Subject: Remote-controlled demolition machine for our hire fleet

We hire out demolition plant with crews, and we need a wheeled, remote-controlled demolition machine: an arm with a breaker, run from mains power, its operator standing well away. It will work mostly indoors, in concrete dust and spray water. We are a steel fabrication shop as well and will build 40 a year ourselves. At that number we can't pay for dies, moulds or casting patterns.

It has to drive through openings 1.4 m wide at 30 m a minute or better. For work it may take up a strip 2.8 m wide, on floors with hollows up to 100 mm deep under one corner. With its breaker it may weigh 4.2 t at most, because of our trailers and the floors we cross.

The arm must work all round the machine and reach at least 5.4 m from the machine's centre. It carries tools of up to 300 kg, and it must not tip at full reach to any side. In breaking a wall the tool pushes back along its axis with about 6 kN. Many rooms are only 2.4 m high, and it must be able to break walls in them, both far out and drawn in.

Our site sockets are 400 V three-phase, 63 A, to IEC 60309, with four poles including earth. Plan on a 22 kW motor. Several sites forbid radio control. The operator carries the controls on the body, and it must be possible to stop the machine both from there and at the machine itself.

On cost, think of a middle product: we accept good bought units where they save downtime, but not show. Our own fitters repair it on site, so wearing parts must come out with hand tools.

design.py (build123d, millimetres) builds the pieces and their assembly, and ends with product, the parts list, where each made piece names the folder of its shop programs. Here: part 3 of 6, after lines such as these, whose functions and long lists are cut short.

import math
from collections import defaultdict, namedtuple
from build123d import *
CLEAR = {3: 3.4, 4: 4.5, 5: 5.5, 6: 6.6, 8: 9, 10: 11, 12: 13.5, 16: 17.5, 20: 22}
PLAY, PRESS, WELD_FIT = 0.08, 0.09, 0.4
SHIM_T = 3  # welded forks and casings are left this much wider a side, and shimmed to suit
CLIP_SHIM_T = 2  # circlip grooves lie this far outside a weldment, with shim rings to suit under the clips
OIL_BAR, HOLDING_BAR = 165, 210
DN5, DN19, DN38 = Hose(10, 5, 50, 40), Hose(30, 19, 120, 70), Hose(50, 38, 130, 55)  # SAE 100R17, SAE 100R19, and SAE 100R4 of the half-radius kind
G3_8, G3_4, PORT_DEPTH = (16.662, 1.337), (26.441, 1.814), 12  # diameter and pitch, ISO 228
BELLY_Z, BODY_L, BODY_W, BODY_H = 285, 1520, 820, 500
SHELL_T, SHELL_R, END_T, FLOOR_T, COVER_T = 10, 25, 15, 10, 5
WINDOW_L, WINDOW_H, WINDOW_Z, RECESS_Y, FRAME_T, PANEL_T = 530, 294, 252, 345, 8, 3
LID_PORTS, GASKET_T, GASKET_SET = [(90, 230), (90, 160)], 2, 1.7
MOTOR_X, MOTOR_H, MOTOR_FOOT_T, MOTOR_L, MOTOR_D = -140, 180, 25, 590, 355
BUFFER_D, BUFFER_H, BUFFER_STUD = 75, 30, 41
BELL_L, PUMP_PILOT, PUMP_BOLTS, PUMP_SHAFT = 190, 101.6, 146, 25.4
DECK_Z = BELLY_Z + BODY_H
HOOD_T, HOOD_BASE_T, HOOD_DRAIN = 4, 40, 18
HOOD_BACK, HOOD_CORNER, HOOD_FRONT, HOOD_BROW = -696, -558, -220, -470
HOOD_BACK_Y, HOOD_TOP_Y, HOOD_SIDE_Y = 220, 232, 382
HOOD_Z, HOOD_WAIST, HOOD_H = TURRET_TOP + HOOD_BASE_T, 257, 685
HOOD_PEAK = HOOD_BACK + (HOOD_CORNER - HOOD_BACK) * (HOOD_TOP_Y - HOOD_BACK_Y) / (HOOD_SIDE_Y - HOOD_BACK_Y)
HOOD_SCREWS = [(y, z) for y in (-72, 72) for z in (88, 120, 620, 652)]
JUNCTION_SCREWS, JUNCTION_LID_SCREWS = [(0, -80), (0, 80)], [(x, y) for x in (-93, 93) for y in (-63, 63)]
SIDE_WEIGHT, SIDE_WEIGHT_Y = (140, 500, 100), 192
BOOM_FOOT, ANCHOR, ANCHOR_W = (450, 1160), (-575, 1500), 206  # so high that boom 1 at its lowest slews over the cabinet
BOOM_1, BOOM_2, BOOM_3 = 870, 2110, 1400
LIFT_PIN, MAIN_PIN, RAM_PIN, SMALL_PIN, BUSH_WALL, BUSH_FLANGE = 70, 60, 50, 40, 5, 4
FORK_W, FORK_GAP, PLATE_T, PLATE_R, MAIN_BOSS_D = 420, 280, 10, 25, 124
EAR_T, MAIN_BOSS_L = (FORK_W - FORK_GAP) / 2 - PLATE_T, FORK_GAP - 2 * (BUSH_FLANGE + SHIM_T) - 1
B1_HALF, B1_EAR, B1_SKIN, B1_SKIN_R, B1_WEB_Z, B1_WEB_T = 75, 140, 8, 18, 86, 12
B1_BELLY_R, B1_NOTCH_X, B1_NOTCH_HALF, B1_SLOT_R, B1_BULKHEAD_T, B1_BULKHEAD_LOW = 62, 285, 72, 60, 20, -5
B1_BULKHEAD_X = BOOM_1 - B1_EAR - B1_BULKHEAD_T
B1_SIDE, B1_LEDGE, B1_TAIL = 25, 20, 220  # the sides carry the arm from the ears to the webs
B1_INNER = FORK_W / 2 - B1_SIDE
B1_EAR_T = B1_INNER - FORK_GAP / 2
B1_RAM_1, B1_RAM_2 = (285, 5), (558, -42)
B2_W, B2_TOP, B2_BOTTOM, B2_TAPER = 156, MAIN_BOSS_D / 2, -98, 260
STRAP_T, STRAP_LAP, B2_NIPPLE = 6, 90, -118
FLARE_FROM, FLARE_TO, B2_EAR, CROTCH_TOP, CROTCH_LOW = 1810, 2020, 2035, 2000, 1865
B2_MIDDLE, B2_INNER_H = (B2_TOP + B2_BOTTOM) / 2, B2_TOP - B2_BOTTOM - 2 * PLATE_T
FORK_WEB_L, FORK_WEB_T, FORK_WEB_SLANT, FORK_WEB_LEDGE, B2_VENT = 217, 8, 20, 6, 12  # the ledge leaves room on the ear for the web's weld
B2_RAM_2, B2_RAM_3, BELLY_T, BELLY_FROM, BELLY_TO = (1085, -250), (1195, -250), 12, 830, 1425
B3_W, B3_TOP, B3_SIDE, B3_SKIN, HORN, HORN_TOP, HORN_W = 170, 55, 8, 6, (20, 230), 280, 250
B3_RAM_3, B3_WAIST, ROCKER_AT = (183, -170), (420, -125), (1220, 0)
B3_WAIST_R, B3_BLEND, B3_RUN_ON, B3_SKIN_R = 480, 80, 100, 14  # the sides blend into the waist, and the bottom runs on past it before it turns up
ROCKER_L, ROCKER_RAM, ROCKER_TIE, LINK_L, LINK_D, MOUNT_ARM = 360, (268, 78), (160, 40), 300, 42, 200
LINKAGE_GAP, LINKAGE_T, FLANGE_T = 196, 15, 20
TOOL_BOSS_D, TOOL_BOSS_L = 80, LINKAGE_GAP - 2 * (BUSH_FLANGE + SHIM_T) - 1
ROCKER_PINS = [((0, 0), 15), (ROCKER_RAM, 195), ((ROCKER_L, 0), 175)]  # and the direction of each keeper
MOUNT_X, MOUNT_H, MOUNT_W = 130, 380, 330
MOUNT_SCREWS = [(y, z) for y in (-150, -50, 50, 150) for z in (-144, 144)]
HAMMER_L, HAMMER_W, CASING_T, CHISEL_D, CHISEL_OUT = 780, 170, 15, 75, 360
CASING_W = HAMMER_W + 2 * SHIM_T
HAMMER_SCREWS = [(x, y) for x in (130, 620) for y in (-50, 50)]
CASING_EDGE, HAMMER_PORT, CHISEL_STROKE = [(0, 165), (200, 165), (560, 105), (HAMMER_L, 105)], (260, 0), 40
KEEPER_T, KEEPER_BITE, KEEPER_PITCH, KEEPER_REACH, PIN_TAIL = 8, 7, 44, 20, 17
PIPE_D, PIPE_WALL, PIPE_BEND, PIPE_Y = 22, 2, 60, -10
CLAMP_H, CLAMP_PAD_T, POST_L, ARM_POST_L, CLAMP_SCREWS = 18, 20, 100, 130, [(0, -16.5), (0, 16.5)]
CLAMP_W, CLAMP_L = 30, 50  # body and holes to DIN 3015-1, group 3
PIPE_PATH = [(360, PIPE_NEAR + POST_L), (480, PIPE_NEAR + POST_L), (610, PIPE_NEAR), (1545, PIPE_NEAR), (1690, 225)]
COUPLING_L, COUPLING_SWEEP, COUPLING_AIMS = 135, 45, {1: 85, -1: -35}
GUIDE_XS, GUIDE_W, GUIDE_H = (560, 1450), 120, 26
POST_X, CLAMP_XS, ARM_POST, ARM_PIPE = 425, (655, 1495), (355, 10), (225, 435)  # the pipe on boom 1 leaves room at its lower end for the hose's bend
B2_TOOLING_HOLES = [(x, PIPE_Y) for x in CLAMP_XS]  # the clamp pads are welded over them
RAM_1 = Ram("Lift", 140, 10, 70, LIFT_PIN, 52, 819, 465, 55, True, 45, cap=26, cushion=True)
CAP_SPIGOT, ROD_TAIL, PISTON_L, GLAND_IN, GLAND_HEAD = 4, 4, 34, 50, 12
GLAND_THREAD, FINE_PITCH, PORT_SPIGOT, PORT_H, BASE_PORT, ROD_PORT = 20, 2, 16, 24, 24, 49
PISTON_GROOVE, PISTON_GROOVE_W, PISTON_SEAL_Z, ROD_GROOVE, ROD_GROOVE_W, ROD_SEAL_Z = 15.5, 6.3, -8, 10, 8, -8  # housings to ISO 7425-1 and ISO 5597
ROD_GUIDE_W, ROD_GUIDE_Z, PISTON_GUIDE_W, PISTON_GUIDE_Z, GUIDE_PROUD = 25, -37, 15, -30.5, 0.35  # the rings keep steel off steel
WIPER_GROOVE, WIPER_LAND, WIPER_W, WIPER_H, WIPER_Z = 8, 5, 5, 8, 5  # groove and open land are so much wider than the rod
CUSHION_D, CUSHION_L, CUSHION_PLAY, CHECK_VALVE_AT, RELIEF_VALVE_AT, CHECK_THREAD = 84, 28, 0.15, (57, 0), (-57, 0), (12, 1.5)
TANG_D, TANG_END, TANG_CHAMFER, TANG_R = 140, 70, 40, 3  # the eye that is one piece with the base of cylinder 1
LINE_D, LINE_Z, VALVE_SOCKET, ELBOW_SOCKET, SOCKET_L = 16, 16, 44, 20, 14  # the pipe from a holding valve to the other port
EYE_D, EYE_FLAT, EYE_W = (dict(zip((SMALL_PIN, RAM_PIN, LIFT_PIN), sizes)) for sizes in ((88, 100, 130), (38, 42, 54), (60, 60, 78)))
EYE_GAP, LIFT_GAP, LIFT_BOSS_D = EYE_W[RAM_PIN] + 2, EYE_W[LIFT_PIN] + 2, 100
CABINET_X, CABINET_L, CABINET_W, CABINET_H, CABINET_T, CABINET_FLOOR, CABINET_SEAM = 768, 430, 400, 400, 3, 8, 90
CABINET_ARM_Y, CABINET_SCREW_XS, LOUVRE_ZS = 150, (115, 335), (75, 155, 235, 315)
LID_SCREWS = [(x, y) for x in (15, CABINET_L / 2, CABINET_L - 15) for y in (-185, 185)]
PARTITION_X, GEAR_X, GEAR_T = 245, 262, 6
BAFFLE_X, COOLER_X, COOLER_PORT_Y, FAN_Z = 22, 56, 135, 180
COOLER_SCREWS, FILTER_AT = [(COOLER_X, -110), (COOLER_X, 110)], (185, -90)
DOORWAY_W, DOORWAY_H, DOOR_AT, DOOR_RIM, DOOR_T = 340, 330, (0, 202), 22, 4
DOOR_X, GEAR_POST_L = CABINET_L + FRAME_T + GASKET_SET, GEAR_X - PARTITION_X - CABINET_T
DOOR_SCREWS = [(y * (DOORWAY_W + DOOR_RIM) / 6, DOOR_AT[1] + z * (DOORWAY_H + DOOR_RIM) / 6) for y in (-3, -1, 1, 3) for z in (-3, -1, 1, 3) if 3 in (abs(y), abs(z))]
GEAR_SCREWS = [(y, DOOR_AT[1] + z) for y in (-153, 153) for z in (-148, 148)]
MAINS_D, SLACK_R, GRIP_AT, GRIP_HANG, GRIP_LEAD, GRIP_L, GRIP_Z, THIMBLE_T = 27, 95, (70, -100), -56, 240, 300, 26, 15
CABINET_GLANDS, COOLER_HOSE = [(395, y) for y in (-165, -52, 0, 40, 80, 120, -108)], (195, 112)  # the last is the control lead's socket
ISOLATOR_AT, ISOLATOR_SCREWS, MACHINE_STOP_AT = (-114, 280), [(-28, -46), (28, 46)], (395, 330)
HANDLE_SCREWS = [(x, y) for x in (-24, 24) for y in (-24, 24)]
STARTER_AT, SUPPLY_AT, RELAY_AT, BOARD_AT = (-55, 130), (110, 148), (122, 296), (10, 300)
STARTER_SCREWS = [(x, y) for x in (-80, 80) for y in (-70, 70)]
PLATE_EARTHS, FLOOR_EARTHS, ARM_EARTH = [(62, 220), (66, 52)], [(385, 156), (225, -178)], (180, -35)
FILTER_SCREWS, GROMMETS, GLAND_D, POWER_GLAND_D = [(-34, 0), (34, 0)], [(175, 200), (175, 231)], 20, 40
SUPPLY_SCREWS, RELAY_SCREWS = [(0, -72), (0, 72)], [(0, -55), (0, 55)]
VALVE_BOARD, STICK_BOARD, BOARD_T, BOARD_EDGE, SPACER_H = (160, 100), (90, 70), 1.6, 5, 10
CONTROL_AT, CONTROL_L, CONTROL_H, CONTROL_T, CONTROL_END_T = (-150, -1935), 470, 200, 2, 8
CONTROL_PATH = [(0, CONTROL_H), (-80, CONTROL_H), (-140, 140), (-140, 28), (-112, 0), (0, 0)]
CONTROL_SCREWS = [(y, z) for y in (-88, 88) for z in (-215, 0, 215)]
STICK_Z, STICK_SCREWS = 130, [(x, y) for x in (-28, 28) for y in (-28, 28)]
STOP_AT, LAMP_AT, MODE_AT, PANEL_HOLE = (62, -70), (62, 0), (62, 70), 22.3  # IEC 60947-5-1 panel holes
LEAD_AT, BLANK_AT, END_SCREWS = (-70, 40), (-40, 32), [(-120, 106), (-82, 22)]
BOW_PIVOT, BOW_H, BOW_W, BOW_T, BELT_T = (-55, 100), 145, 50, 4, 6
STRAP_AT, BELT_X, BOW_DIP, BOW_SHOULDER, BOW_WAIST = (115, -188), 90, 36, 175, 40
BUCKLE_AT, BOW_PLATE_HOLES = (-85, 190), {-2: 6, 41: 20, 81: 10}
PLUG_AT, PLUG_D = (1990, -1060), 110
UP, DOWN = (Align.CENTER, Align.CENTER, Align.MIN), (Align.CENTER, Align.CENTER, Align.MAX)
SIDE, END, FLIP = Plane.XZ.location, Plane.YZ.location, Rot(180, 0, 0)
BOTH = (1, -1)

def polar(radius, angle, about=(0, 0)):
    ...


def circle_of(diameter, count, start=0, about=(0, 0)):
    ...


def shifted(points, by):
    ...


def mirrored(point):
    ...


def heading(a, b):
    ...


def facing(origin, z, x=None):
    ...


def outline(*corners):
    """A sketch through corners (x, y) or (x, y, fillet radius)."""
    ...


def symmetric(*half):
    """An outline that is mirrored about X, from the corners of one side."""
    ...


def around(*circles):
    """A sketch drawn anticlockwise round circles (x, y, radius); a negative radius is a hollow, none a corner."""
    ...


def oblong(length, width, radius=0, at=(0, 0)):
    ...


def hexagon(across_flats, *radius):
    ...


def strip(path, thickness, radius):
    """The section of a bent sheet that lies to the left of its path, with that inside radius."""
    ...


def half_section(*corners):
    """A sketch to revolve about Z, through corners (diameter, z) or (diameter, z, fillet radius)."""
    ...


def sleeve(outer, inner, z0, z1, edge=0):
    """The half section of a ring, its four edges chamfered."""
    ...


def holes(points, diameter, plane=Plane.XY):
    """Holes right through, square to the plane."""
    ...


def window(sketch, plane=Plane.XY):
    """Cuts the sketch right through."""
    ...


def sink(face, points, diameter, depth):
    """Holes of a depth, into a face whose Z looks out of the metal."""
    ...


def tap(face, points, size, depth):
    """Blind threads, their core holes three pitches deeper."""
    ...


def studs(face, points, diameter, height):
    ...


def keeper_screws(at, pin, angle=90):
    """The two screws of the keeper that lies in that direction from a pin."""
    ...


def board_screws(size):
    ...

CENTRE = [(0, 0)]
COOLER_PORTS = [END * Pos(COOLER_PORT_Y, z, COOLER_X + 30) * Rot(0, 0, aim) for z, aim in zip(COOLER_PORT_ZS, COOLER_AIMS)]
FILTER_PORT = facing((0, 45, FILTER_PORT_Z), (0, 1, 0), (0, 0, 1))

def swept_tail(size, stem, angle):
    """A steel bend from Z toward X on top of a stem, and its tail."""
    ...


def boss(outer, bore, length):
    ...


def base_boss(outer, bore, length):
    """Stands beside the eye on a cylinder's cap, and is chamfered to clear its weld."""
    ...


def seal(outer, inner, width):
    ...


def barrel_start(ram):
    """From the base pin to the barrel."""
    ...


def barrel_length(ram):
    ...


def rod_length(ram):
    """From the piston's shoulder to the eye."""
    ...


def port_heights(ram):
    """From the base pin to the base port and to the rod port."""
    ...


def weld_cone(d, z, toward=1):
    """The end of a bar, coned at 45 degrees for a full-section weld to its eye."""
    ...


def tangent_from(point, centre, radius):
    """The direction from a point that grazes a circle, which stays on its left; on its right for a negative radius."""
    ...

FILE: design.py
def make_side_weight():
    """Counterweight in each rear corner of the hood."""
    width, height, thickness = SIDE_WEIGHT
    with BuildPart() as part:
        extrude(oblong(width, height, at=(0, height / 2)), thickness)
    return part.part


def make_hood_back():
    """The flat back and both corner facets, which narrow to the top."""
    back, corner = (HOOD_BACK, HOOD_BACK_Y), (HOOD_CORNER, HOOD_SIDE_Y)
    wide, narrow = math.dist(back, corner), math.dist(back, (HOOD_PEAK, HOOD_TOP_Y))
    with BuildPart() as part:
        extrude(strip([(corner[0], -corner[1]), (back[0], -back[1]), back, corner], HOOD_T, 6), HOOD_H)
        for s in BOTH:
            facet = Pos(back[0], s * back[1]) * Rot(0, 0, s * heading(back, corner)) * SIDE
            extrude(facet * outline((wide, HOOD_WAIST), (wide, HOOD_H), (narrow, HOOD_H)), 2 * HOOD_T, both=True, mode=Mode.SUBTRACT)
        holes(HOOD_SCREWS, CLEAR[10], Plane.YZ)
    return part.part


def make_hood_left():
    """An upright side and a shoulder that leans in."""
    waist, top = (HOOD_SIDE_Y, HOOD_WAIST), (HOOD_TOP_Y, HOOD_H)
    slope, shoulder = math.dist(waist, top), Pos(0, *waist) * Rot(heading(waist, top), 0, 0)
    with BuildPart() as part:
        extrude(Plane.YZ.offset(HOOD_CORNER) * strip([top, waist, (HOOD_SIDE_Y, 0)], HOOD_T, 6), HOOD_FRONT - HOOD_CORNER)
        extrude(shoulder * outline((HOOD_CORNER, 2), (HOOD_CORNER, slope), (HOOD_PEAK, slope)), -HOOD_T)
        extrude(shoulder * outline((HOOD_FRONT, 30), (HOOD_FRONT, slope), (HOOD_BROW, slope)), 2 * HOOD_T, both=True, mode=Mode.SUBTRACT)
    return part.part


def make_hood_right():
    with BuildPart() as part:
        add(make_hood_left())
        mirror(about=Plane.XZ, mode=Mode.REPLACE)
    return part.part


def make_hood_top():
    with BuildPart() as part:
        extrude(symmetric((HOOD_BACK - 2, HOOD_BACK_Y), (HOOD_PEAK - 1, HOOD_TOP_Y), (HOOD_BROW, HOOD_TOP_Y)), HOOD_T)
    return part.part


def make_junction_box():
    with BuildPart() as part:
        extrude(oblong(200, 140, 8), 60)
        extrude(oblong(40, 176, 8), 4)
        extrude(Pos(0, 0, 8) * oblong(192, 132, 30), 52, mode=Mode.SUBTRACT)
        holes(JUNCTION_SCREWS, CLEAR[6])
        sink(Pos(0, 0, 8), board_screws(VALVE_BOARD), 3, 7)
        sink(Pos(0, 0, 60), JUNCTION_LID_SCREWS, 4, 12)
        sink(END * Pos(0, 0, 100), [(-18, 40), (18, 40)], 16, 6)
    return part.part


def make_junction_lid():
    with BuildPart() as part:
        extrude(oblong(200, 140, 8), 3)
        holes(JUNCTION_LID_SCREWS, CLEAR[4])
    return part.part


# ---------------------------------------------------------------- boom 1

def make_lower_boom_side():
    with BuildPart() as part:
        extrude(around((0, 0, B1_HALF), (*B1_RAM_2, B1_BELLY_R), (BOOM_1, 0, B1_HALF)), B1_SIDE)
        for at, pin in (((0, 0), MAIN_PIN), ((BOOM_1, 0), MAIN_PIN), (B1_RAM_1, LIFT_PIN), (B1_RAM_2, RAM_PIN)):
            holes([at], pin)
            holes(keeper_screws(at, pin), 8)
    return part.part


def make_lower_boom_ear():
    """The skins are butt welded to its shoulders, on ledges that back the root; its tail tapers out inside the box."""
    ledge = [(B1_EAR, B1_HALF), (B1_EAR, B1_HALF - B1_SKIN), (B1_EAR + B1_LEDGE, B1_HALF - B1_SKIN), (B1_TAIL, 12)]
    with BuildPart() as part:
        extrude(around((0, 0, B1_HALF), *[(x, -y) for x, y in ledge], *reversed(ledge)), B1_EAR_T)
        holes(CENTRE, MAIN_PIN)
    return part.part


def make_lower_boom_web():
    y, end = B1_HALF - B1_SKIN, B1_BULKHEAD_X
    with BuildPart() as part:
        extrude(around((B1_EAR + 10, -y), (B1_TAIL, -y), (*B1_RAM_2, B1_BELLY_R - B1_SKIN), (end, B1_BULKHEAD_LOW), (end, y), (B1_EAR + 75, y)), B1_WEB_T)
        holes([B1_RAM_1], LIFT_BOSS_D + WELD_FIT)
        holes([B1_RAM_2], 80 + WELD_FIT)
    return part.part


def make_lower_boom_back():
    """Slotted for cylinder 1, and folded in between the upper ears."""
    lip = BOOM_1 - MAIN_BOSS_D / 2 - STRAP_T - 10
    with BuildPart() as part:
        extrude(strip([(lip, 32), (lip, B1_HALF), (B1_EAR, B1_HALF)], B1_SKIN, B1_SKIN_R), B1_INNER, both=True)
        window(oblong(940, 168, B1_SLOT_R, (B1_EAR, 0)), Plane.XZ)
        window(oblong(140, ANCHOR_W + 24, 30, (B1_EAR, 0)), Plane.XZ)
        for s in BOTH:
            window(oblong(2 * B1_EAR, 2 * B1_EAR_T, at=(BOOM_1, s * B1_INNER)), Plane.XZ)
    return part.part


def make_lower_boom_front():
    """Follows the webs as far as the pin of cylinder 2, and is notched for that cylinder when the boom is folded."""
    y, belly = B1_SKIN - B1_HALF, B1_BELLY_R - B1_SKIN
    slope = tangent_from((B1_TAIL, y), B1_RAM_2, belly)
    with BuildPart() as part:
        extrude(strip([polar(belly, slope - 90, B1_RAM_2), (B1_TAIL, y), (B1_EAR, y)], B1_SKIN, B1_SKIN_R), B1_INNER, both=True)
        window(symmetric((B1_NOTCH_X - B1_TAIL, B1_NOTCH_HALF, B1_SLOT_R), (BOOM_1, B1_NOTCH_HALF)), Plane(Pos(B1_TAIL, y) * Rot(0, 0, slope) * SIDE))
    return part.part


def make_lower_boom_bulkhead():
    """Ties the upper ears together, and carries the ends of the webs."""
    top = B1_HALF - B1_SKIN
    with BuildPart() as part:
        extrude(symmetric((B1_BULKHEAD_LOW, FORK_GAP / 2), (top, FORK_GAP / 2)), B1_BULKHEAD_T)
    return part.part


def make_lower_boom_boss():
    return boss(80, RAM_PIN, B1_INNER - EYE_GAP / 2)


def make_lift_boss():
    return boss(LIFT_BOSS_D, LIFT_PIN, B1_INNER - LIFT_GAP / 2)


# ---------------------------------------------------------------- boom 2

def under_boom(run):
    """A point on the sloping underside of boom 2, so far from where that touches the boss."""
    slope = tangent_from((B2_TAPER, B2_BOTTOM), (0, 0), -B2_TOP) + 180
    return polar(run, slope, polar(B2_TOP, slope - 90))


PLATE_START = math.sqrt(B2_TOP ** 2 - (B2_TOP - PLATE_T) ** 2)  # where top and bottom plate meet the boss


def make_main_boom_right():
    """Saddled on the boss at its foot, and stepped out to the fork at its head."""
    near, far = B2_W / 2 - PLATE_T, FORK_W / 2 - PLATE_T
    with BuildPart() as part:
        extrude(Plane.XZ * strip([(0, near), (FLARE_FROM, near), (FLARE_TO, far), (BOOM_2 + 100, far)], PLATE_T, PLATE_R), 150, both=True)
        extrude(around((0, B2_TOP), under_boom(0), (B2_TAPER, B2_BOTTOM), (B2_EAR, B2_BOTTOM), (BOOM_2, 0, B2_TOP)), FORK_W, mode=Mode.INTERSECT)
        window(oblong(50, 200))
        holes(CENTRE, MAIN_BOSS_D)
        holes([(BOOM_2, 0)], MAIN_PIN)
        holes(keeper_screws((BOOM_2, 0), MAIN_PIN, 180), 8)
        holes(B2_TOOLING_HOLES, CLEAR[8])
    return part.part


def make_main_boom_left():
    with BuildPart() as part:
        add(make_main_boom_right())
        mirror(about=Plane.XY, mode=Mode.REPLACE)
    return part.part


def fork_plan(start, crotch):
    """The plan between the sides of boom 2, from x = start."""
    near, far = B2_W / 2 - PLATE_T, FORK_W / 2 - PLATE_T
    return symmetric((start, near), (FLARE_FROM, near, PLATE_R + PLATE_T), (FLARE_TO, far, PLATE_R), (B2_EAR, far), (B2_EAR, FORK_GAP / 2), *crotch)


def make_main_boom_top():
    with BuildPart() as part:
        extrude(fork_plan(PLATE_START, [(CROTCH_TOP + 62, FORK_GAP / 2), (CROTCH_TOP, 82, 30)]), PLATE_T)
    return part.part


def make_main_boom_bottom():
    with BuildPart() as part:
        extrude(strip([under_boom(PLATE_START), (B2_TAPER, B2_BOTTOM), (BOOM_2, B2_BOTTOM)], PLATE_T, PLATE_R), FORK_W, both=True)
        extrude(Plane.XZ * fork_plan(0, [(CROTCH_LOW, 84, 35)]), 200, both=True, mode=Mode.INTERSECT)
    return part.part


def make_boom_strap():
    """Rolled round the boss and lapped onto top and bottom plate, so that the push of cylinder 2 doesn't hang on the boss's welds."""
    ends = [under_boom(STRAP_LAP), (STRAP_LAP, B2_TOP)]
    outer = [polar(STRAP_T, heading((0, 0), under_boom(0)), ends[0]), (STRAP_LAP, B2_TOP + STRAP_T)]
    with BuildPart() as part:
        extrude(around((0, 0, B2_TOP + STRAP_T), outer[0], ends[0], (0, 0, -B2_TOP), ends[1], outer[1]), B2_W / 2, both=True)
        sink(Rot(0, 0, B2_NIPPLE) * END * Pos(0, 0, B2_TOP + STRAP_T), CENTRE, 20, 2 * STRAP_T)  # for the grease nipple
    return part.part


def make_main_boom_bulkhead():
    """Closes the box at the root of the fork; the hole vents it."""
    with BuildPart() as part:
        extrude(oblong(B2_INNER_H, B2_W - 2 * PLATE_T), PLATE_T)
        holes(CENTRE, B2_VENT)
    return part.part


def make_fork_web():
    """Closes a prong of the fork into a box, from the ear to the root of the flare; the hole vents it."""
    with BuildPart() as part:
        extrude(oblong(FORK_WEB_L, B2_INNER_H), FORK_WEB_T)
        holes(CENTRE, B2_VENT)
    return part.part


def make_fork_ear():
    with BuildPart() as part:
        extrude(around((B2_EAR - BOOM_2, B2_TOP), (B2_EAR - BOOM_2, B2_BOTTOM), (0, 0, B2_TOP)), EAR_T)
        holes(CENTRE, MAIN_PIN)
    return part.part


def make_belly_plate():
    with BuildPart() as part:
        extrude(around((BELLY_FROM, B2_BOTTOM), (BELLY_FROM, B2_BOTTOM - 15), (*B2_RAM_2, 58), (*B2_RAM_3, 58), (BELLY_TO, B2_BOTTOM - 15), (BELLY_TO, B2_BOTTOM)), BELLY_T)
        for at in (B2_RAM_2, B2_RAM_3):
            holes([at], RAM_PIN)
            holes(keeper_screws(at, RAM_PIN), 8)
    return part.part


def make_belly_boss():
    return base_boss(80, RAM_PIN, (B2_W - EYE_GAP) / 2 - BELLY_T)


def bent_pipe(path):
    with BuildPart() as part:
        with BuildLine():
            FilletPolyline(*path, radius=PIPE_BEND)
        with BuildSketch(Plane(path[0], z_dir=(1, 0, 0))):
            Circle(PIPE_D / 2)
            Circle(PIPE_D / 2 - PIPE_WALL, mode=Mode.SUBTRACT)
        sweep()
    return part.part


def make_tool_pipe():
    return bent_pipe(PIPE_PATH)


def bar(diameter, length, wall=0):
    with BuildPart() as part:
        Cylinder(diameter / 2, length, align=UP)
        if wall:
            Hole(diameter / 2 - wall)
    return part.part


def make_short_pipe():
    return bar(PIPE_D, ARM_PIPE[1] - ARM_PIPE[0], PIPE_WALL)


def make_pipe_post():
    return bar(30, POST_L)


def make_long_pipe_post():
    return bar(30, ARM_POST_L)


def make_clamp_pad():
    with BuildPart() as part:
        extrude(oblong(CLAMP_W + 4, CLAMP_L + 4, 4), CLAMP_PAD_T)
        tap(Pos(0, 0, CLAMP_PAD_T), CLAMP_SCREWS, 6, 12)
    return part.part


def make_hose_guide():
    y = GUIDE_W / 2
    with BuildPart() as part:
        extrude(strip([(y, 0), (y, -GUIDE_H), (-y, -GUIDE_H), (-y, 0)], 4, 5), 15, both=True)
    return part.part


def make_clamp_half():
    with BuildPart() as part:
        extrude(Pos(0, 0, 0.4) * oblong(CLAMP_W, CLAMP_L, 5), CLAMP_H - 0.4)
        holes(CENTRE, PIPE_D, Plane.YZ)
        holes(CLAMP_SCREWS, CLEAR[6])
    return part.part


def make_hose_union():
    with BuildPart() as part:
        revolve(half_section((0, 0), (28, 0), (28, 45), (37, 47), (37, 95), (0, 95)))
        for z in (-18, 16):
            extrude(Pos(0, 0, z) * hexagon(34), 22)
        sink(Pos(), CENTRE, PIPE_D, 18)
        holes(CENTRE, 18)
    return part.part


def make_quick_coupling():
    with BuildPart() as part:
        revolve(half_section((0, 0), (32, 0), (32, 40), (46, 42), (46, 95), (34, 97), (34, COUPLING_L), (0, COUPLING_L)))
        for z in (-18, 108):
            extrude(Pos(0, 0, z) * hexagon(36), 22)
        sink(Pos(), CENTRE, PIPE_D, 18)
        holes(CENTRE, 18)
        swept_tail(DN19, COUPLING_L, COUPLING_SWEEP)
    return part.part


# ---------------------------------------------------------------- boom 3, tool linkage and breaker

def under_dipper(run, below=0):
    """A point on the underside of boom 3 or below it, so far from the waist toward the tool."""
    slope = tangent_from(B3_WAIST, (BOOM_3, 0), B3_TOP)
    return polar(below, slope - 90, polar(run, slope, B3_WAIST))


def make_dipper_side():
    with BuildPart() as part:
        extrude(around((0, 0, 74), (-20, -215, -130), (*B3_RAM_3, 52), (*under_dipper(B3_BLEND, B3_WAIST_R), -B3_WAIST_R), (BOOM_3, 0, B3_TOP), (330, B3_TOP + 150, -150), (85, HORN_TOP), (-42, HORN_TOP), (-142, 130, -100)), B3_SIDE)
        holes(CENTRE, MAIN_BOSS_D + WELD_FIT)
        holes([ROCKER_AT, (BOOM_3, 0)], TOOL_BOSS_D + WELD_FIT)
        holes([B3_RAM_3], RAM_PIN)
        holes([HORN], SMALL_PIN)
        holes(keeper_screws(B3_RAM_3, RAM_PIN, 20), 8)
    return part.part


def make_dipper_top():
    with BuildPart() as part:
        extrude(symmetric((45, B3_W / 2 - B3_SIDE), (BOOM_3 - 15, B3_W / 2 - B3_SIDE)), B3_SKIN)
    return part.part


def make_dipper_bottom():
    """Runs on over the eye of cylinder 3 to the boss, and closes the box. The hole reaches the rocker's grease nipple."""
    knee, tip = under_dipper(-B3_RUN_ON), under_dipper(BOOM_3 - B3_WAIST[0] - 10)
    underside = Plane(Pos(*B3_WAIST) * Rot(0, 0, heading(knee, tip)) * SIDE)
    with BuildPart() as part:
        extrude(strip([polar(MAIN_BOSS_D / 2, heading((0, 0), knee)), knee, tip], B3_SKIN, B3_SKIN_R), B3_W / 2 - B3_SIDE, both=True)
        holes([(ROCKER_AT[0] - B3_WAIST[0], 0)], 36, underside)
    return part.part


def make_horn_plate():
    """Closes the horns from behind, and is creased in toward the boss; the keyhole reaches the cylinder's eye."""
    with BuildPart() as part:
        extrude(Plane.XZ * strip([(64, 26), (124, 0), (HORN_TOP, 0)], B3_SKIN, 10), B3_W / 2 - B3_SIDE, both=True)
        window(symmetric((148, 44, 18), (188, 44, 18), (193, 24, 2), (262, 24, 20)))
    return part.part


def make_horn_cap():
    with BuildPart() as part:
        y = B3_W / 2 - 5
        extrude(strip([(0, y), (24, 46), (24, -46), (0, -y)], 5, 8), 120)
    return part.part


def make_horn_boss():
    length = (HORN_W - B3_W) / 2
    with BuildPart() as part:
        revolve(sleeve(98, SMALL_PIN, 0, length, 1))
        tap(Pos(0, 0, length), keeper_screws((0, 0), SMALL_PIN), 8, 14)
    return part.part


def make_dipper_boss():
    return boss(80, RAM_PIN, (B3_W - EYE_GAP) / 2 - B3_SIDE)


def make_horn_inner_boss():
    return base_boss(70, SMALL_PIN, (B3_W - EYE_GAP) / 2 - B3_SIDE)


def make_rocker_tie():
    return bar(50, LINKAGE_GAP)


def make_push_link_bar():
    with BuildPart() as part:
        revolve(half_section(*weld_cone(LINK_D, 0, -1), *weld_cone(LINK_D, LINK_L - 2 * EYE_FLAT[SMALL_PIN])))
    return part.part


def make_rocker_plate():
    with BuildPart() as part:
        extrude(around((0, 0, 52), (190, -420, -400), (ROCKER_L, 0, 52), (*ROCKER_RAM, 54), (150, 20, 90)), LINKAGE_T)
        for at, angle in ROCKER_PINS:
            holes([at], SMALL_PIN)
            holes(keeper_screws(at, SMALL_PIN, angle), 8)
    return part.part


def make_mount_cheek():
    with BuildPart() as part:
        extrude(around((0, 0, 52), (MOUNT_X, -75), (MOUNT_X, MOUNT_ARM + 75), (0, MOUNT_ARM, 52)), LINKAGE_T)
        for at in ((0, 0), (0, MOUNT_ARM)):
            holes([at], SMALL_PIN)
            holes(keeper_screws(at, SMALL_PIN, 0), 8)
    return part.part


def tool_flange(hole):
    with BuildPart() as part:
        extrude(oblong(MOUNT_H, MOUNT_W, 25), FLANGE_T)
        holes(MOUNT_SCREWS, hole)
    return part.part


def make_mount_plate():
    return tool_flange(CLEAR[16])


def make_breaker_head():
    return tool_flange(16)


def make_casing_side():
    with BuildPart() as part:
        extrude(symmetric(*CASING_EDGE), CASING_T)
        holes(HAMMER_SCREWS, CLEAR[20])
        holes([HAMMER_PORT], 70)
    return part.part


def make_casing_cover():
    with BuildPart() as part:
        (x0, y0), *rest = CASING_EDGE
        extrude(strip([(x, y - 8) for x, y in [*reversed(rest), (x0, y0)]], 6, 10), CASING_W / 2, both=True)
    return part.part


def make_casing_shim():
    """Goes in beside the hammer, in the thickness that fills the gap."""
    with BuildPart() as part:
        extrude(symmetric((80, 70, 20), (HAMMER_L, 70)), SHIM_T)
        holes(HAMMER_SCREWS, CLEAR[20])
        holes([HAMMER_PORT], 70)
    return part.part


def make_hammer():
    with BuildPart() as part:
        extrude(Plane.YZ * oblong(HAMMER_W, HAMMER_W, 15), HAMMER_L)
        studs(END, CENTRE, 130, HAMMER_L + 30)
        sink(END * Pos(0, 0, HAMMER_L + 30), CENTRE, CHISEL_D, 260)
        extrude(Plane.YZ.offset(HAMMER_L - 40) * hexagon(CHISEL_D + 8), -20 - CHISEL_STROKE, mode=Mode.SUBTRACT)
        for s in BOTH:
            sink(Rot(90 - 90 * s, 0, 0) * Pos(0, 0, HAMMER_W / 2), HAMMER_SCREWS, 20, 30)
    return part.part


def make_chisel():
    d = CHISEL_D - 0.2
    with BuildPart() as part:
        revolve(half_section((0, -230), (d, -230), (d, CHISEL_OUT - 120), (6, CHISEL_OUT), (0, CHISEL_OUT)))
        extrude(Pos(0, 0, -40 - CHISEL_STROKE) * hexagon(d + 8), -20)
    return part.part


# ---------------------------------------------------------------- cabinet

def make_cabinet_arm():
    start = BODY_L / 2 - CABINET_X
    with BuildPart() as part:
        extrude(outline((start, 0), (start, -170), (360, -40, 10), (360, 0)), 20)
        tap(facing((0, 0, 10), (0, 1, 0), (1, 0, 0)), [(x, 0) for x in CABINET_SCREW_XS], 10, 22)
        holes([ARM_EARTH], 6)
        holes([GRIP_AT], 16)
    return part.part


def make_cabinet_floor():
    with BuildPart() as part:
        extrude(oblong(CABINET_L, CABINET_W, 7, (CABINET_L / 2, 0)), CABINET_FLOOR)
        holes([(x, s * CABINET_ARM_Y) for x in CABINET_SCREW_XS for s in BOTH], CLEAR[10])
        holes(COOLER_SCREWS + shifted(FILTER_SCREWS, FILTER_AT), CLEAR[8])
        holes(FLOOR_EARTHS, 6)
        holes(CABINET_GLANDS[:2], POWER_GLAND_D)
        holes(CABINET_GLANDS[2:], GLAND_D)
        holes([COOLER_HOSE, FILTER_AT], 42)
        window(oblong(130, 116, 10, (168, 21)))  # for the cooling air
    return part.part


def make_cabinet_wall():
    """The cooling air leaves by the window in each side, and by slots in the far one."""
    y = CABINET_W / 2
    with BuildPart() as part:
        extrude(Pos(0, 0, CABINET_FLOOR) * strip([(CABINET_SEAM, -y), (CABINET_L, -y), (CABINET_L, y), (CABINET_SEAM, y)], CABINET_T, 4), CABINET_H - CABINET_FLOOR)
        window(oblong(136, 110, 10, (170, 322)), Plane.XZ)
        for z in range(46, 240, 32):
            extrude(Plane.XZ * oblong(136, 24, 10, (170, z)), -CABINET_W, mode=Mode.SUBTRACT)
        window(oblong(DOORWAY_W + 10, DOORWAY_H + 10, 10, DOOR_AT), Plane.YZ)
        sink(facing((MACHINE_STOP_AT[0], y, MACHINE_STOP_AT[1]), (0, 1, 0)), CENTRE, PANEL_HOLE, CABINET_T)
    return part.part


def make_louvre_panel():
    y = CABINET_W / 2
    with BuildPart() as part:
        extrude(Pos(0, 0, CABINET_FLOOR) * strip([(CABINET_SEAM, y), (0, y), (0, -y), (CABINET_SEAM, -y)], CABINET_T, 4), CABINET_H - CABINET_FLOOR)
        for z in LOUVRE_ZS:
            window(oblong(340, 46, 8, (0, z)), Plane.YZ)
    return part.part


def make_louvre_blade():
    with BuildPart() as part:
        extrude(strip([(-18, 8), (0, 26), (0, 48)], CABINET_T, 4), 180, both=True)
    return part.part


def cabinet_section():
    y = CABINET_W / 2 - CABINET_T
    return outline((-y, CABINET_FLOOR), (y, CABINET_FLOOR), (y, CABINET_H - 8), (-y, CABINET_H - 8))


def make_cabinet_partition():
    """Seal welded on all four edges, it shuts the cooling air out of the switchgear."""
    with BuildPart() as part:
        extrude(cabinet_section(), CABINET_T)
        holes(GROMMETS, 14)
    return part.part


def make_cooler_baffle():
    """Closes the bay round the cooler, so that the fan draws only outside air."""
    with BuildPart() as part:
        extrude(cabinet_section(), CABINET_T)
        window(oblong(300, 310, 10, (0, CABINET_FLOOR + FAN_Z)))
    return part.part

def cabinet_frame(thickness, hole, *more_windows):
    with BuildPart() as part:
        extrude(oblong(CABINET_L - 2 * CABINET_T, CABINET_W - 2 * CABINET_T, 4, (CABINET_L / 2, 0)), thickness)
        for x0, x1 in ((25, PARTITION_X - 9), *more_windows):
            window(oblong(x1 - x0, CABINET_W - 54, 6, ((x0 + x1) / 2, 0)))
        holes(LID_SCREWS, hole)
    return part.part


def make_cabinet_rim():
    """Open over cooler and filter only; the rest is the welded roof of the switchgear."""
    return cabinet_frame(8, 8)


def make_cabinet_gasket():
    return cabinet_frame(GASKET_T, CLEAR[8], (PARTITION_X + 12, CABINET_L - 25))


def make_cabinet_lid():
    with BuildPart() as part:
        extrude(oblong(CABINET_L + 6, CABINET_W + 6, 10, (CABINET_L / 2, 0)), COVER_T)
        holes(LID_SCREWS, CLEAR[8])
    return part.part


def door_blank(thickness, hole):
    extrude(oblong(DOORWAY_W + 2 * DOOR_RIM, DOORWAY_H + 2 * DOOR_RIM, 10, DOOR_AT), thickness)
    holes(DOOR_SCREWS, hole)


def doorway(thickness, hole):
    with BuildPart() as part:
        door_blank(thickness, hole)
        window(oblong(DOORWAY_W, DOORWAY_H, 5, DOOR_AT))
    return part.part


def make_door_frame():
    """Seal welded to the wall, which closes its tapped holes from behind."""
    return doorway(FRAME_T, 6)


def make_door_gasket():
    return doorway(GASKET_T, CLEAR[6])


def make_switchgear_door():
    """Faces all terminals and fuses. The isolator's handle lets it off only at OFF."""
    with BuildPart() as part:
        door_blank(DOOR_T, CLEAR[6])
        holes([ISOLATOR_AT], PANEL_HOLE)
        holes(shifted(HANDLE_SCREWS, ISOLATOR_AT), CLEAR[4])
    return part.part


def make_oil_cooler():
    with BuildPart() as part:
        extrude(oblong(60, 330, 4, (COOLER_X, 0)), 350)
        with Locations(*[(COOLER_X - 30, 0, z) for z in range(45, 310, 20)]):
            Box(8, 290, 10, mode=Mode.SUBTRACT)
        for diameter, length in ((280, 12), (250, 40), (80, 75)):
            studs(END * Pos(0, FAN_Z, COOLER_X + 30), CENTRE, diameter, length)
        sink(FLIP, COOLER_SCREWS, 8, 16)
        for port in COOLER_PORTS:
            sink(port, CENTRE, G3_4[0], PORT_DEPTH)
    return part.part


def make_oil_filter():
    with BuildPart() as part:
        extrude(oblong(90, 90, 12), 70)
        revolve(half_section((0, 70), (76, 70), (76, 365, 12), (0, 365)))
        sink(FLIP, FILTER_SCREWS, 8, 16)
        for port in (FILTER_PORT, FLIP):
            sink(port, CENTRE, G3_4[0], PORT_DEPTH)
    return part.part


def make_gear_post():
    return seal(16, 6, GEAR_POST_L)


def make_gear_plate():
    """Carries all the switchgear and the earth points; it is wired on the bench and goes in through the doorway."""
    devices = ((STARTER_SCREWS, STARTER_AT), (SUPPLY_SCREWS, SUPPLY_AT), (RELAY_SCREWS, RELAY_AT), (ISOLATOR_SCREWS, ISOLATOR_AT))
    with BuildPart() as part:
        extrude(oblong(DOORWAY_W - 10, DOORWAY_H - 10, 6, DOOR_AT), GEAR_T)
        holes(GEAR_SCREWS, CLEAR[6])
        holes([at for device in devices for at in shifted(*device)], 4)
        holes(shifted(board_screws(VALVE_BOARD), BOARD_AT), 3)
        holes(PLATE_EARTHS, 6)
    return part.part


def make_starter():
    with BuildPart() as part:
        extrude(oblong(176, 156, 4), 6)
        for x in (-57, 0, 57):
            extrude(oblong(55, 115, 3, (x, 0)), 70)
            extrude(oblong(45, 55, 3, (x, 0)), 100)
        holes(STARTER_SCREWS, CLEAR[4])
    return part.part


def make_power_supply():
    with BuildPart() as part:
        extrude(oblong(40, 160, 4), 6)
        extrude(oblong(66, 124, 3), 105)
        holes(SUPPLY_SCREWS, CLEAR[4])
    return part.part


def make_safety_relay():
    with BuildPart() as part:
        extrude(oblong(24, 124, 4), 6)
        extrude(oblong(45, 94, 3), 100)
        holes(RELAY_SCREWS, CLEAR[4])
    return part.part


def make_isolator():
    with BuildPart() as part:
        extrude(oblong(72, 104, 4), 6)
        extrude(oblong(72, 80, 4), 80)
        extrude(oblong(6, 6), DOOR_X - GEAR_X - GEAR_T - 4)
        holes(ISOLATOR_SCREWS, CLEAR[4])
    return part.part


def make_isolator_handle():
    with BuildPart() as part:
        extrude(oblong(66, 66, 6), 10)
        Cylinder(24, 24, align=UP)
        extrude(oblong(12, 46, 4), 42)
        holes([(12, 33)], 8, Plane.YZ)
        sink(FLIP, HANDLE_SCREWS, 4, 8)
        Cylinder(10, 24, align=DOWN)
        extrude(oblong(6.2, 6.2), -24, mode=Mode.SUBTRACT)
    return part.part


def make_lead_socket():
    with BuildPart() as part:
        revolve(half_section((0, -10), (GLAND_D, -10), (GLAND_D, 0), (23, 0), (23, 22), (0, 22)))
        extrude(hexagon(26), 6)
    return part.part


def make_lead_plug():
    with BuildPart() as part:
        revolve(half_section((0, 0), (23, 0), (23, -10), (28, -10), (28, 12), (25, 12), (25, 42), (18, 52), (0, 52)))
    return part.part


def board(size):
    with BuildPart() as part:
        extrude(oblong(*size), BOARD_T)
        holes(board_screws(size), 3.2)
    return part.part


def make_valve_board():
    return board(VALVE_BOARD)


def make_joystick_board():
    return board(STICK_BOARD)


def make_board_spacer():
    with BuildPart() as part:
        extrude(hexagon(5.5), SPACER_H)
        Cylinder(1.5, 3, align=DOWN)
        sink(Pos(0, 0, SPACER_H), CENTRE, 3, 7)
    return part.part


def cord_grip(thread, bore):
    with BuildPart() as part:
        revolve(half_section((0, -10), (thread, -10), (thread, 0), (thread + 4, 0), (thread + 4, thread + 2, 4), (0, thread + 2)))
        extrude(hexagon(thread + 6), 6)
        holes(CENTRE, bore)
    return part.part


def make_cable_gland():
    return cord_grip(GLAND_D, 12.5)


def make_power_gland():
    return cord_grip(POWER_GLAND_D, 28)


def make_cable_grip():
    """A wire mesh that tightens on the sheath as the trailing cable pulls, and leads that pull to the chassis by its rope and thimble."""
    with BuildPart() as part:
        extrude(around((0, 0, 20), (55, 0, 6)), THIMBLE_T)
        holes(CENTRE, CLEAR[16])
        studs(END * Pos(0, THIMBLE_T / 2, 55), CENTRE, 9, GRIP_LEAD - 15)
        studs(END * Pos(0, GRIP_Z, GRIP_LEAD), CENTRE, MAINS_D + 5, GRIP_L)
        sink(END * Pos(0, GRIP_Z, GRIP_LEAD + GRIP_L), CENTRE, MAINS_D, GRIP_L)
    return part.part


def make_grommet():
    with BuildPart() as part:
        revolve(half_section((6, -2), (17, -2), (17, 0), (14, 0), (14, CABINET_T), (17, CABINET_T), (17, CABINET_T + 2), (6, CABINET_T + 2)))
    return part.part


def make_earth_lug():
    with BuildPart() as part:
        extrude(around((0, 0, 7), (-16, 0, 3)), 2)
        studs(facing((-10, 0, 4), (-1, 0, 0)), CENTRE, 7, 12)
        holes(CENTRE, CLEAR[6])
    return part.part


def make_mains_plug():
    with BuildPart() as part:
        revolve(half_section((0, 0), (50, 0), (56, 45), (82, 70), (82, 150), (PLUG_D, 150), (PLUG_D, 180), (70, 180), (70, 245), (62, 245), (62, 185), (0, 185)))
        studs(Pos(0, 0, 185), circle_of(36, 4), 8, 50)
    return part.part


# ---------------------------------------------------------------- control box

def make_control_shell():
    with BuildPart() as part:
        extrude(strip(CONTROL_PATH, CONTROL_T, 6), CONTROL_L / 2 - CONTROL_END_T, both=True)
        sink(facing((CONTROL_PATH[2][0], *STRAP_AT), (-1, 0, 0)), CENTRE, CLEAR[6], CONTROL_T)
    return part.part


def control_end(entry):
    with BuildPart() as part:
        extrude(outline(CONTROL_PATH[0], *[(*p, 6 + CONTROL_T) for p in CONTROL_PATH[1:-1]], CONTROL_PATH[-1]), CONTROL_END_T)
        holes([BOW_PIVOT], 8)
        holes([entry], GLAND_D)
    return part.part


def make_control_end():
    with BuildPart() as part:
        add(control_end(BLANK_AT))
        holes(END_SCREWS, 3)
    return part.part


def make_control_lead_end():
    return control_end(LEAD_AT)


def make_blanking_plug():
    with BuildPart() as part:
        revolve(half_section((0, -CONTROL_END_T), (GLAND_D, -CONTROL_END_T), (GLAND_D, 0), (26, 0), (26, 3, 1), (0, 3)))
        extrude(Pos(0, 0, 3) * oblong(16, 2), -2, mode=Mode.SUBTRACT)
    return part.part


def control_frame(thickness, hole):
    with BuildPart() as part:
        extrude(oblong(CONTROL_H - 2 * CONTROL_T, CONTROL_L - 2 * CONTROL_END_T), thickness)
        window(oblong(CONTROL_H - 42, CONTROL_L - 44, 12))
        holes(CONTROL_SCREWS, hole)
    return part.part


def make_control_rim():
    return control_frame(CONTROL_END_T, 4)


def make_control_gasket():
    return control_frame(GASKET_T, CLEAR[4])


def make_control_panel():
    with BuildPart() as part:
        extrude(oblong(CONTROL_H, CONTROL_L, 4), PANEL_T)
        holes(CONTROL_SCREWS, CLEAR[4])
        for s in BOTH:
            holes([(0, s * STICK_Z)], 50)
            holes(shifted(STICK_SCREWS, (0, s * STICK_Z)), CLEAR[4])
        holes([STOP_AT, LAMP_AT, MODE_AT], PANEL_HOLE)
        holes(board_screws(STICK_BOARD), 3)
    return part.part


def make_control_bow():
    """Rests against the operator's waist."""
    z = CONTROL_L / 2
    with BuildPart() as part:
        extrude(Plane.YZ * strip([(-BOW_W, z), (BOW_H - 40, z), (BOW_H, BOW_SHOULDER), (BOW_H - BOW_DIP, BOW_WAIST), (BOW_H - BOW_DIP, -BOW_WAIST), (BOW_H, -BOW_SHOULDER), (BOW_H - 40, -z), (-BOW_W, -z)], BOW_T, 6), BOW_W / 2, both=True)
        extrude(around((0, 0, BOW_W / 2), (BOW_W / 2, 2 * BOW_H), (-BOW_W / 2, 2 * BOW_H)), CONTROL_L, both=True, mode=Mode.INTERSECT)
        holes(CENTRE, CLEAR[8])
    return part.part


def make_belt_arm():
    with BuildPart() as part:
        extrude(strip([(-80, -40), (-55, 0), (BELT_X + 22, 0)], BELT_T, 10), 15, both=True)
        sink(facing((BELT_X, BELT_T, 0), (0, 1, 0)), CENTRE, CLEAR[6], BELT_T)
    return part.part


def make_bow_plate():
    """Hangs the box up when it isn't worn."""
    with BuildPart() as part:
        extrude(strip([(-100, -42), (-75, 0), (105, 0)], PANEL_T, 6), 30, both=True)
        fillet(part.edges().filter_by(Axis.Y).group_by(Axis.X)[-1], 20)
        for x, diameter in BOW_PLATE_HOLES.items():
            holes([(x, 0)], diameter, Plane.XZ)
    return part.part


def make_belt():
    z = BUCKLE_AT[1]
    with BuildPart() as part:
        extrude(Plane.YZ * strip([(-120, -235), (-20, -225), (0, -100), (0, 100), (-50, z), (-150, z)], 4, 20), 20, both=True)
        extrude(Pos(0, -130, z) * oblong(38, 44, 6), 8)
        sink(facing((0, 0, 0), (0, 1, 0)), CENTRE, CLEAR[6], 4)
    return part.part


def make_buckle():
    with BuildPart() as part:
        extrude(oblong(50, 36, 6), 4)
        for at in mirrored((11.5, 0)):
            window(oblong(19, 28, 2, at))
    return part.part


def make_strap():
    y = STRAP_AT[0]
    with BuildPart() as part:
        extrude(strip([(-110, 0), (-70, 0), (0, y - 30), (0, y + 20)], 4, 10), 25, both=True)
        extrude(Plane.XZ * outline((-85, 25), (-135, 25), (-110, -315), (-490, -270), (-520, -292), (-492, -322), (-55, -372, 30)), -4)
        sink(facing((0, y, 0), (1, 0, 0)), CENTRE, CLEAR[6], 4)
    return part.part


def make_joystick_base():
    with BuildPart() as part:
        extrude(oblong(70, 70, 6), -55)
        Cylinder(24, 12, align=UP)
        with Locations((0, 0, 7)):
            Sphere(18, mode=Mode.SUBTRACT)
        sink(Pos(), STICK_SCREWS, 4, 10)
    return part.part


def make_joystick_lever():
    with BuildPart() as part:
        Sphere(17.9)
        revolve(half_section((0, 0), (16, 0), (16, 24), (40, 28), (24, 36), (34, 42), (20, 50), (30, 58), (30, 80), (45, 128, 60), (40, 165), (44, 168), (44, 182, 4), (24, 184), (22, 192, 4), (0, 192)))
    return part.part


def panel_control(head):
    """A 22 mm operator with its contact block behind the panel."""
    with BuildPart() as part:
        revolve(half_section((0, -50), (20, -50), (20, -14), (22, -14), (22, 0), (30, 0), (30, 10), *head))
    return part.part


def make_stop_button():
    return panel_control([(20, 10), (20, 18), (40, 18), (40, 30, 8), (0, 30)])


def make_mode_switch():
    return panel_control([(22, 10), (18, 26, 3), (0, 26)])


def make_fault_lamp():
    return panel_control([(24, 10), (24, 16, 4), (0, 16)])


def make_panel_nut():
    return seal(30, 22, 6)


# ---------------------------------------------------------------- standard screws

def make_bolt(size, length):
    """ISO 4017."""
    flats, head = {6: (10, 4), 8: (13, 5.3), 10: (16, 6.4), 12: (18, 7.5), 16: (24, 10), 20: (30, 12.5)}[size]
    with BuildPart() as part:
        extrude(hexagon(flats), head)
        Cylinder(size / 2, length, align=DOWN)
    return part.part


def make_cap_screw(size, length):
    """ISO 4762."""
    head, key = {3: (5.5, 2.5), 4: (7, 3), 6: (10, 5), 12: (18, 10), 16: (24, 14)}[size]
    with BuildPart() as part:
        Cylinder(head / 2, size, align=UP)
        Cylinder(size / 2, length, align=DOWN)
        extrude(Pos(0, 0, size) * hexagon(key), -size / 2, mode=Mode.SUBTRACT)
    return part.part


def make_button_screw(size, length):
    """ISO 7380."""
    head, height, key = {8: (14, 4.4, 5), 10: (17.5, 5.5, 6)}[size]
    with BuildPart() as part:
        revolve(half_section((0, -length), (size, -length), (size, 0), (head, 0), (head, height, height - 1), (0, height)))
        extrude(Pos(0, 0, height) * hexagon(key), -3, mode=Mode.SUBTRACT)
    return part.part


def nut(size, flats, hex_h, collar, height):
    """ISO 7040, with nylon insert."""
    with BuildPart() as part:
        extrude(hexagon(flats), hex_h)
        Cylinder(collar / 2, height, align=UP)
        holes(CENTRE, size)
    return part.part


def make_nut():
    return nut(6, 10, 5.2, 9.4, 7)


def make_motor_nut():
    return nut(12, 18, 10.8, 16.9, 14.4)


# ---------------------------------------------------------------- where each copy stands, and how it gets there

PLACES, BODIES = defaultdict(list), defaultdict(list, chassis=[])
JOINS, JOINTS, STOPS, LOOPS, COUPLES, DRIVES, CABLES, FLOWS, RAM_FRAMES = [], [], [], [], [], [], [], [], {}
X, Y, Z = Vector(1, 0, 0), Vector(0, 1, 0), Vector(0, 0, 1)
EYES = {SMALL_PIN: "Small eye", RAM_PIN: "Large eye", LIFT_PIN: "Lift eye"}
SHIMS = {"Small bush": "Small shim", "Main bush": "Pivot shim"}


def spot(frame, *at):
    return [round(v, 3) for v in (frame * Pos(*at)).position]


def way(frame, direction):
    return [round(v, 14) for v in (frame * Pos(Vector(direction))).position - frame.position]


def layer(side, inner, thickness, at=(0, 0)):
    """The place of a plate or boss that begins so far to one side of the middle plane."""
    return Pos(*at, inner if side > 0 else -inner - thickness)


def outward(side, z, at=(0, 0)):
    """A place to one side of the middle plane, its Z looking away from it."""
    return Pos(*at, side * z) * Rot(90 - 90 * side, 0, 0)


class Unit:
    """A sub-assembly: its frame, its body and its steps in order."""

    def __init__(self, name, frame, body):
        self.name, self.frame, self.body, self.steps = name, frame, body, []

    def at(self, frame, body=None):
        """The same sub-assembly, worked on in another frame."""
        view = Unit(self.name, frame, body or self.body)
        view.steps = self.steps
        return view

    def copy(self, piece, place, body=None):
        PLACES[piece].append(self.frame * place)
        name = f"{piece}-{len(PLACES[piece])}"
        BODIES[body or self.body].append(name)
        return name

    def step(self, names, *moves):
        self.steps.append({"put": names, "path": [way(self.frame, m) for m in moves]} if self.steps else {"put": names})

    def put(self, piece, place=Pos(), *moves, body=None, **joins):
        """One copy. It comes from its own +Z, or by the moves that lead from its place outward."""
        name = self.copy(piece, place, body)
        self.step([name], *moves or [way(place, Z * 150)])
        JOINS.extend([name, other, kind] for kind, others in joins.items() for other in ([others] if isinstance(others, str) else others))
        return name

    def screws(self, piece, face, points=CENTRE, body=None, travel=45, then=()):
        """Like copies, square to a face. Screws into steel go in with medium threadlocker, oil fittings with sealant."""
        names = [self.copy(piece, face * Pos(*p), body) for p in points]
        self.step(names, way(face, Z * travel), *then)
        return names

    def pair(self, fixed, moving, place, moving_body, *moves, shift=Pos()):
        """The two parts of a bought unit."""
        names = [self.copy(fixed, place), self.copy(moving, place * shift, moving_body)]
        self.step(names, *moves or [way(place, Z * 300)])
        return names

    def take(self, unit, *moves):
        self.steps.append({"group": unit.name, "steps": unit.steps})
        self.step(["@" + unit.name], *moves)


def joint(name, on, frame, kind="hinge", **more):
    JOINTS.append({"name": name, "type": kind, "on": on, "moves": name, "at": spot(frame), "axis": way(frame, Z), **more})


def drive(name, by, rated, peak, speed):
    DRIVES.append({"joint": name, "by": by, "rated": rated, "peak": peak, "speed": speed, "brake": True})  # a cylinder's brake is its load-holding valve, and its peak what that holds


def close_loop(a, b, frame):
    LOOPS.append({"between": [a, b], "at": spot(frame), "axis": way(frame, Z)})


def bush_boss(unit, boss_copy, place, bush, outer, length):
    for s in BOTH:
        flange = unit.put(bush, place * outward(s, length / 2), press=boss_copy)
        shim = unit.put(SHIMS[bush], place * outward(s, length / 2 + BUSH_FLANGE))
        if bush == "Main bush":
            unit.put("Dust seal", place * outward(s, length / 2), press=[flange, shim])  # stretched over flange and shims
    unit.screws("Grease nipple", place * END * Pos(0, 0, outer / 2))


def bush_eye(unit, eye_copy, place, pin, wide=False, outer=None):
    if wide:
        bush_boss(unit, eye_copy, place * Rot(0, 0, 90), "Small bush", EYE_D[pin], TOOL_BOSS_L)
    else:
        unit.put(f"{EYES[pin]} bush", place, press=eye_copy)
        unit.screws("Grease nipple", place * facing((0, (outer or EYE_D[pin]) / 2, 0), Y))


def keep_pin(unit, piece, at, size, span, angle=90, plate="Keeper"):
    turned = Pos(*at) * Rot(0, 0, angle)
    keeper = turned * Pos(size / 2 - KEEPER_BITE, 0, span / 2)
    unit.put(piece, turned, Z * (span + 30))
    unit.put(plate, keeper, way(turned, X * 10), Z * 60)
    unit.screws("Bolt M8x16", keeper * Pos(0, 0, KEEPER_T), [(KEEPER_REACH, s * KEEPER_PITCH / 2) for s in BOTH])


def clip_pin(unit, piece, place, span, side):
    pin = unit.put(piece, place, way(place, Z * side * (span + 20)))
    for s in BOTH:
        unit.put("Clip shim", place * outward(s, span / 2), way(place, Z * s * 15))
        unit.put("Circlip", place * outward(s, span / 2 + CLIP_SHIM_T + 0.3), way(place, Z * s * 15), snap=pin)


def cylinder(name, ram, base_body, base, tip_body, tip, port_side, pushes, wide_tip=False):
    """A cylinder between two pin frames, its ports to the left (1) or right. It pushes the last hinge named up (1) or down, holds it, and ends its range."""
    along, across = tip.position - base.position, Vector(way(base, Z))
    frame = RAM_FRAMES[name] = facing(base.position, along, across.cross(along).normalized() * port_side)
    floor = barrel_start(ram)
    mouth, shoulder = floor + barrel_length(ram), along.length - EYE_FLAT[ram.pin] - rod_length(ram)
    ports = [facing((ram.bore / 2 + ram.wall, 0, z), X, -Z if ram.pulls else Z) for z in port_heights(ram)]
    eyes = [facing((0, 0, 0), Y, Z), facing((0, 0, along.length - shoulder), -Y, -Z)]

    unit = Unit(f"{name} cylinder", frame, f"{name} barrel")
    tube = unit.put(f"{ram.name} barrel", Pos(0, 0, floor))
    bottom = unit.put(f"Cap {ram.bore}", Pos(0, 0, floor), -Z * 60, weld=tube)
    base_eye, eye_d = (bottom, TANG_D) if ram is RAM_1 else (unit.put(EYES[ram.pin], eyes[0], -Z * 60, weld=bottom), EYE_D[ram.pin])
    for port in ports:
        unit.put("Port boss", port, weld=tube)
    bush_eye(unit, base_eye, eyes[0], ram.pin, outer=eye_d)

    head = Unit(f"{name} gland", frame * Pos(0, 0, mouth), unit.body)
    nose = head.put(f"{ram.name} gland")
    head.put(f"Rod seal {ram.rod}", Pos(0, 0, ROD_SEAL_Z), press=nose)  # the seals are folded or stretched into their grooves
    head.put(f"Rod guide {ram.rod}", Pos(0, 0, ROD_GUIDE_Z), -Z * 100, snap=nose)
    head.put(f"Wiper {ram.rod}", Pos(0, 0, WIPER_Z), press=nose)
    head.put(f"Backup ring {ram.bore}", Pos(0, 0, -32), -Z * 80)
    head.put(f"O ring {ram.bore}", Pos(0, 0, -34), -Z * 80)
    if ram.cushion:
        for valve, at in (("Check valve", CHECK_VALVE_AT), ("Relief valve", RELIEF_VALVE_AT)):
            head.screws(valve, Pos(0, 0, 2 - GLAND_IN - ram.stop) * FLIP, [at])

    plunger = Unit(f"{name} plunger", frame * Pos(0, 0, shoulder), f"{name} rod")
    shaft = plunger.put(f"{ram.name} rod")
    rod_eye = plunger.put("Wide eye" if wide_tip else EYES[ram.pin], eyes[1], Z * 60, weld=shaft)
    bush_eye(plunger, rod_eye, eyes[1], ram.pin, wide_tip)
    plunger.take(head, -Z * (ram.stroke + 200))
    sealed = Unit(f"{name} piston", plunger.frame, plunger.body)
    disc = sealed.put(f"Piston {ram.bore}")
    sealed.put(f"O ring {ram.thread}", Pos(0, 0, -14), -Z * 60)
    sealed.put(f"Guide ring {ram.bore}", Pos(0, 0, PISTON_GUIDE_Z), -Z * 60, snap=disc)
    lip = sealed.put(f"Piston seal {ram.bore}", Pos(0, 0, PISTON_SEAL_Z), Z * 60, press=disc)
    plunger.take(sealed, -Z * 130)
    plunger.screws(f"Piston nut {ram.thread}", Pos(0, 0, -PISTON_L) * FLIP, travel=60)
    unit.take(plunger, Z * (ram.stroke + 200))

    pipework = Unit(f"{name} pipework", frame, unit.body)  # the valve sits on the port that carries the weight; both banjo bolts go in last
    loaded, other = (port * Pos(0, 0, PORT_H) for port in (ports[::-1] if ram.pulls else ports))
    pipe = pipework.put(f"{ram.name} pipe", loaded * Pos(VALVE_SOCKET, 0, LINE_Z) * END)
    pipework.put("Holding valve", loaded, way(loaded, -X * 30), crimp=pipe)
    pipework.put("Port elbow", other, way(other, X * 30), crimp=pipe)
    unit.take(pipework, X * 60)

    hinge = next(j for j in reversed(JOINTS) if "range" in j)
    hinge["holds_by"] = [tube, lip]  # not by friction, but by the oil that the load-holding valve traps behind the seal
    STOPS.extend({"joint": hinge["name"], "at": at, "between": pair} for at, pair in zip(hinge["range"][::pushes], ([shaft, bottom], [disc, nose])))
    joint(unit.body, base_body, base)
    joint(plunger.body, unit.body, frame, "slide", range=[round(ram.closed + out - along.length, 2) for out in (0, ram.stroke)])
    close_loop(plunger.body, tip_body, tip)
    for port, room in zip(ports, (floor + CAP_SPIGOT + ram.thread / 2, mouth - GLAND_IN + 3 - (ram.stop + CUSHION_L + 7) * ram.cushion)):
        FLOWS.append({"of": "hydraulic oil", "bar": OIL_BAR, "in": spot(frame * port, 0, 0, PORT_H), "out": spot(frame, 3 - ram.bore / 2, 0, room), "bore": 5})
    area = math.pi * (ram.bore ** 2 - ram.pulls * ram.rod ** 2) / 4
    drive(plunger.body, [tube, disc], round(area * OIL_BAR / 10, -2), round(area * HOLDING_BAR / 10, -2), round(ram.flow * 1e6 / 60 / area))
    return unit


def mount_board(unit, piece, face, size):
    unit.screws("Board spacer", face, board_screws(size))
    unit.put(piece, face * Pos(0, 0, SPACER_H))
    unit.screws("Cap screw M3x6", face * Pos(0, 0, SPACER_H + BOARD_T), board_screws(size))


def earth_point(unit, face, *then):
    unit.put("Earth lug", face, way(face, Z * 45), *then)
    unit.screws("Cap screw M6x10", face * Pos(0, 0, 2), then=then)


def crossing(a, from_a, b, from_b):
    """The point so far from a and from b, to the left of a to b."""
    d = math.dist(a, b)
    return polar(from_a, heading(a, b) + math.degrees(math.acos((from_a ** 2 + d ** 2 - from_b ** 2) / (2 * from_a * d))), a)


CHASSIS, DECK, CABINET = Pos(0, 0, BELLY_Z), Pos(0, 0, DECK_Z), Pos(CABINET_X, 0, DECK_Z)
POWER = CHASSIS * Pos(MOTOR_X, 0, FLOOR_T + BUFFER_H + MOTOR_H) * END
PUMP_FLANGE = POWER * Pos(0, 0, BELL_L)
CORNERS = {"near left": (-1, -1), "near right": (1, -1), "far right": (1, 1), "far left": (-1, 1)}
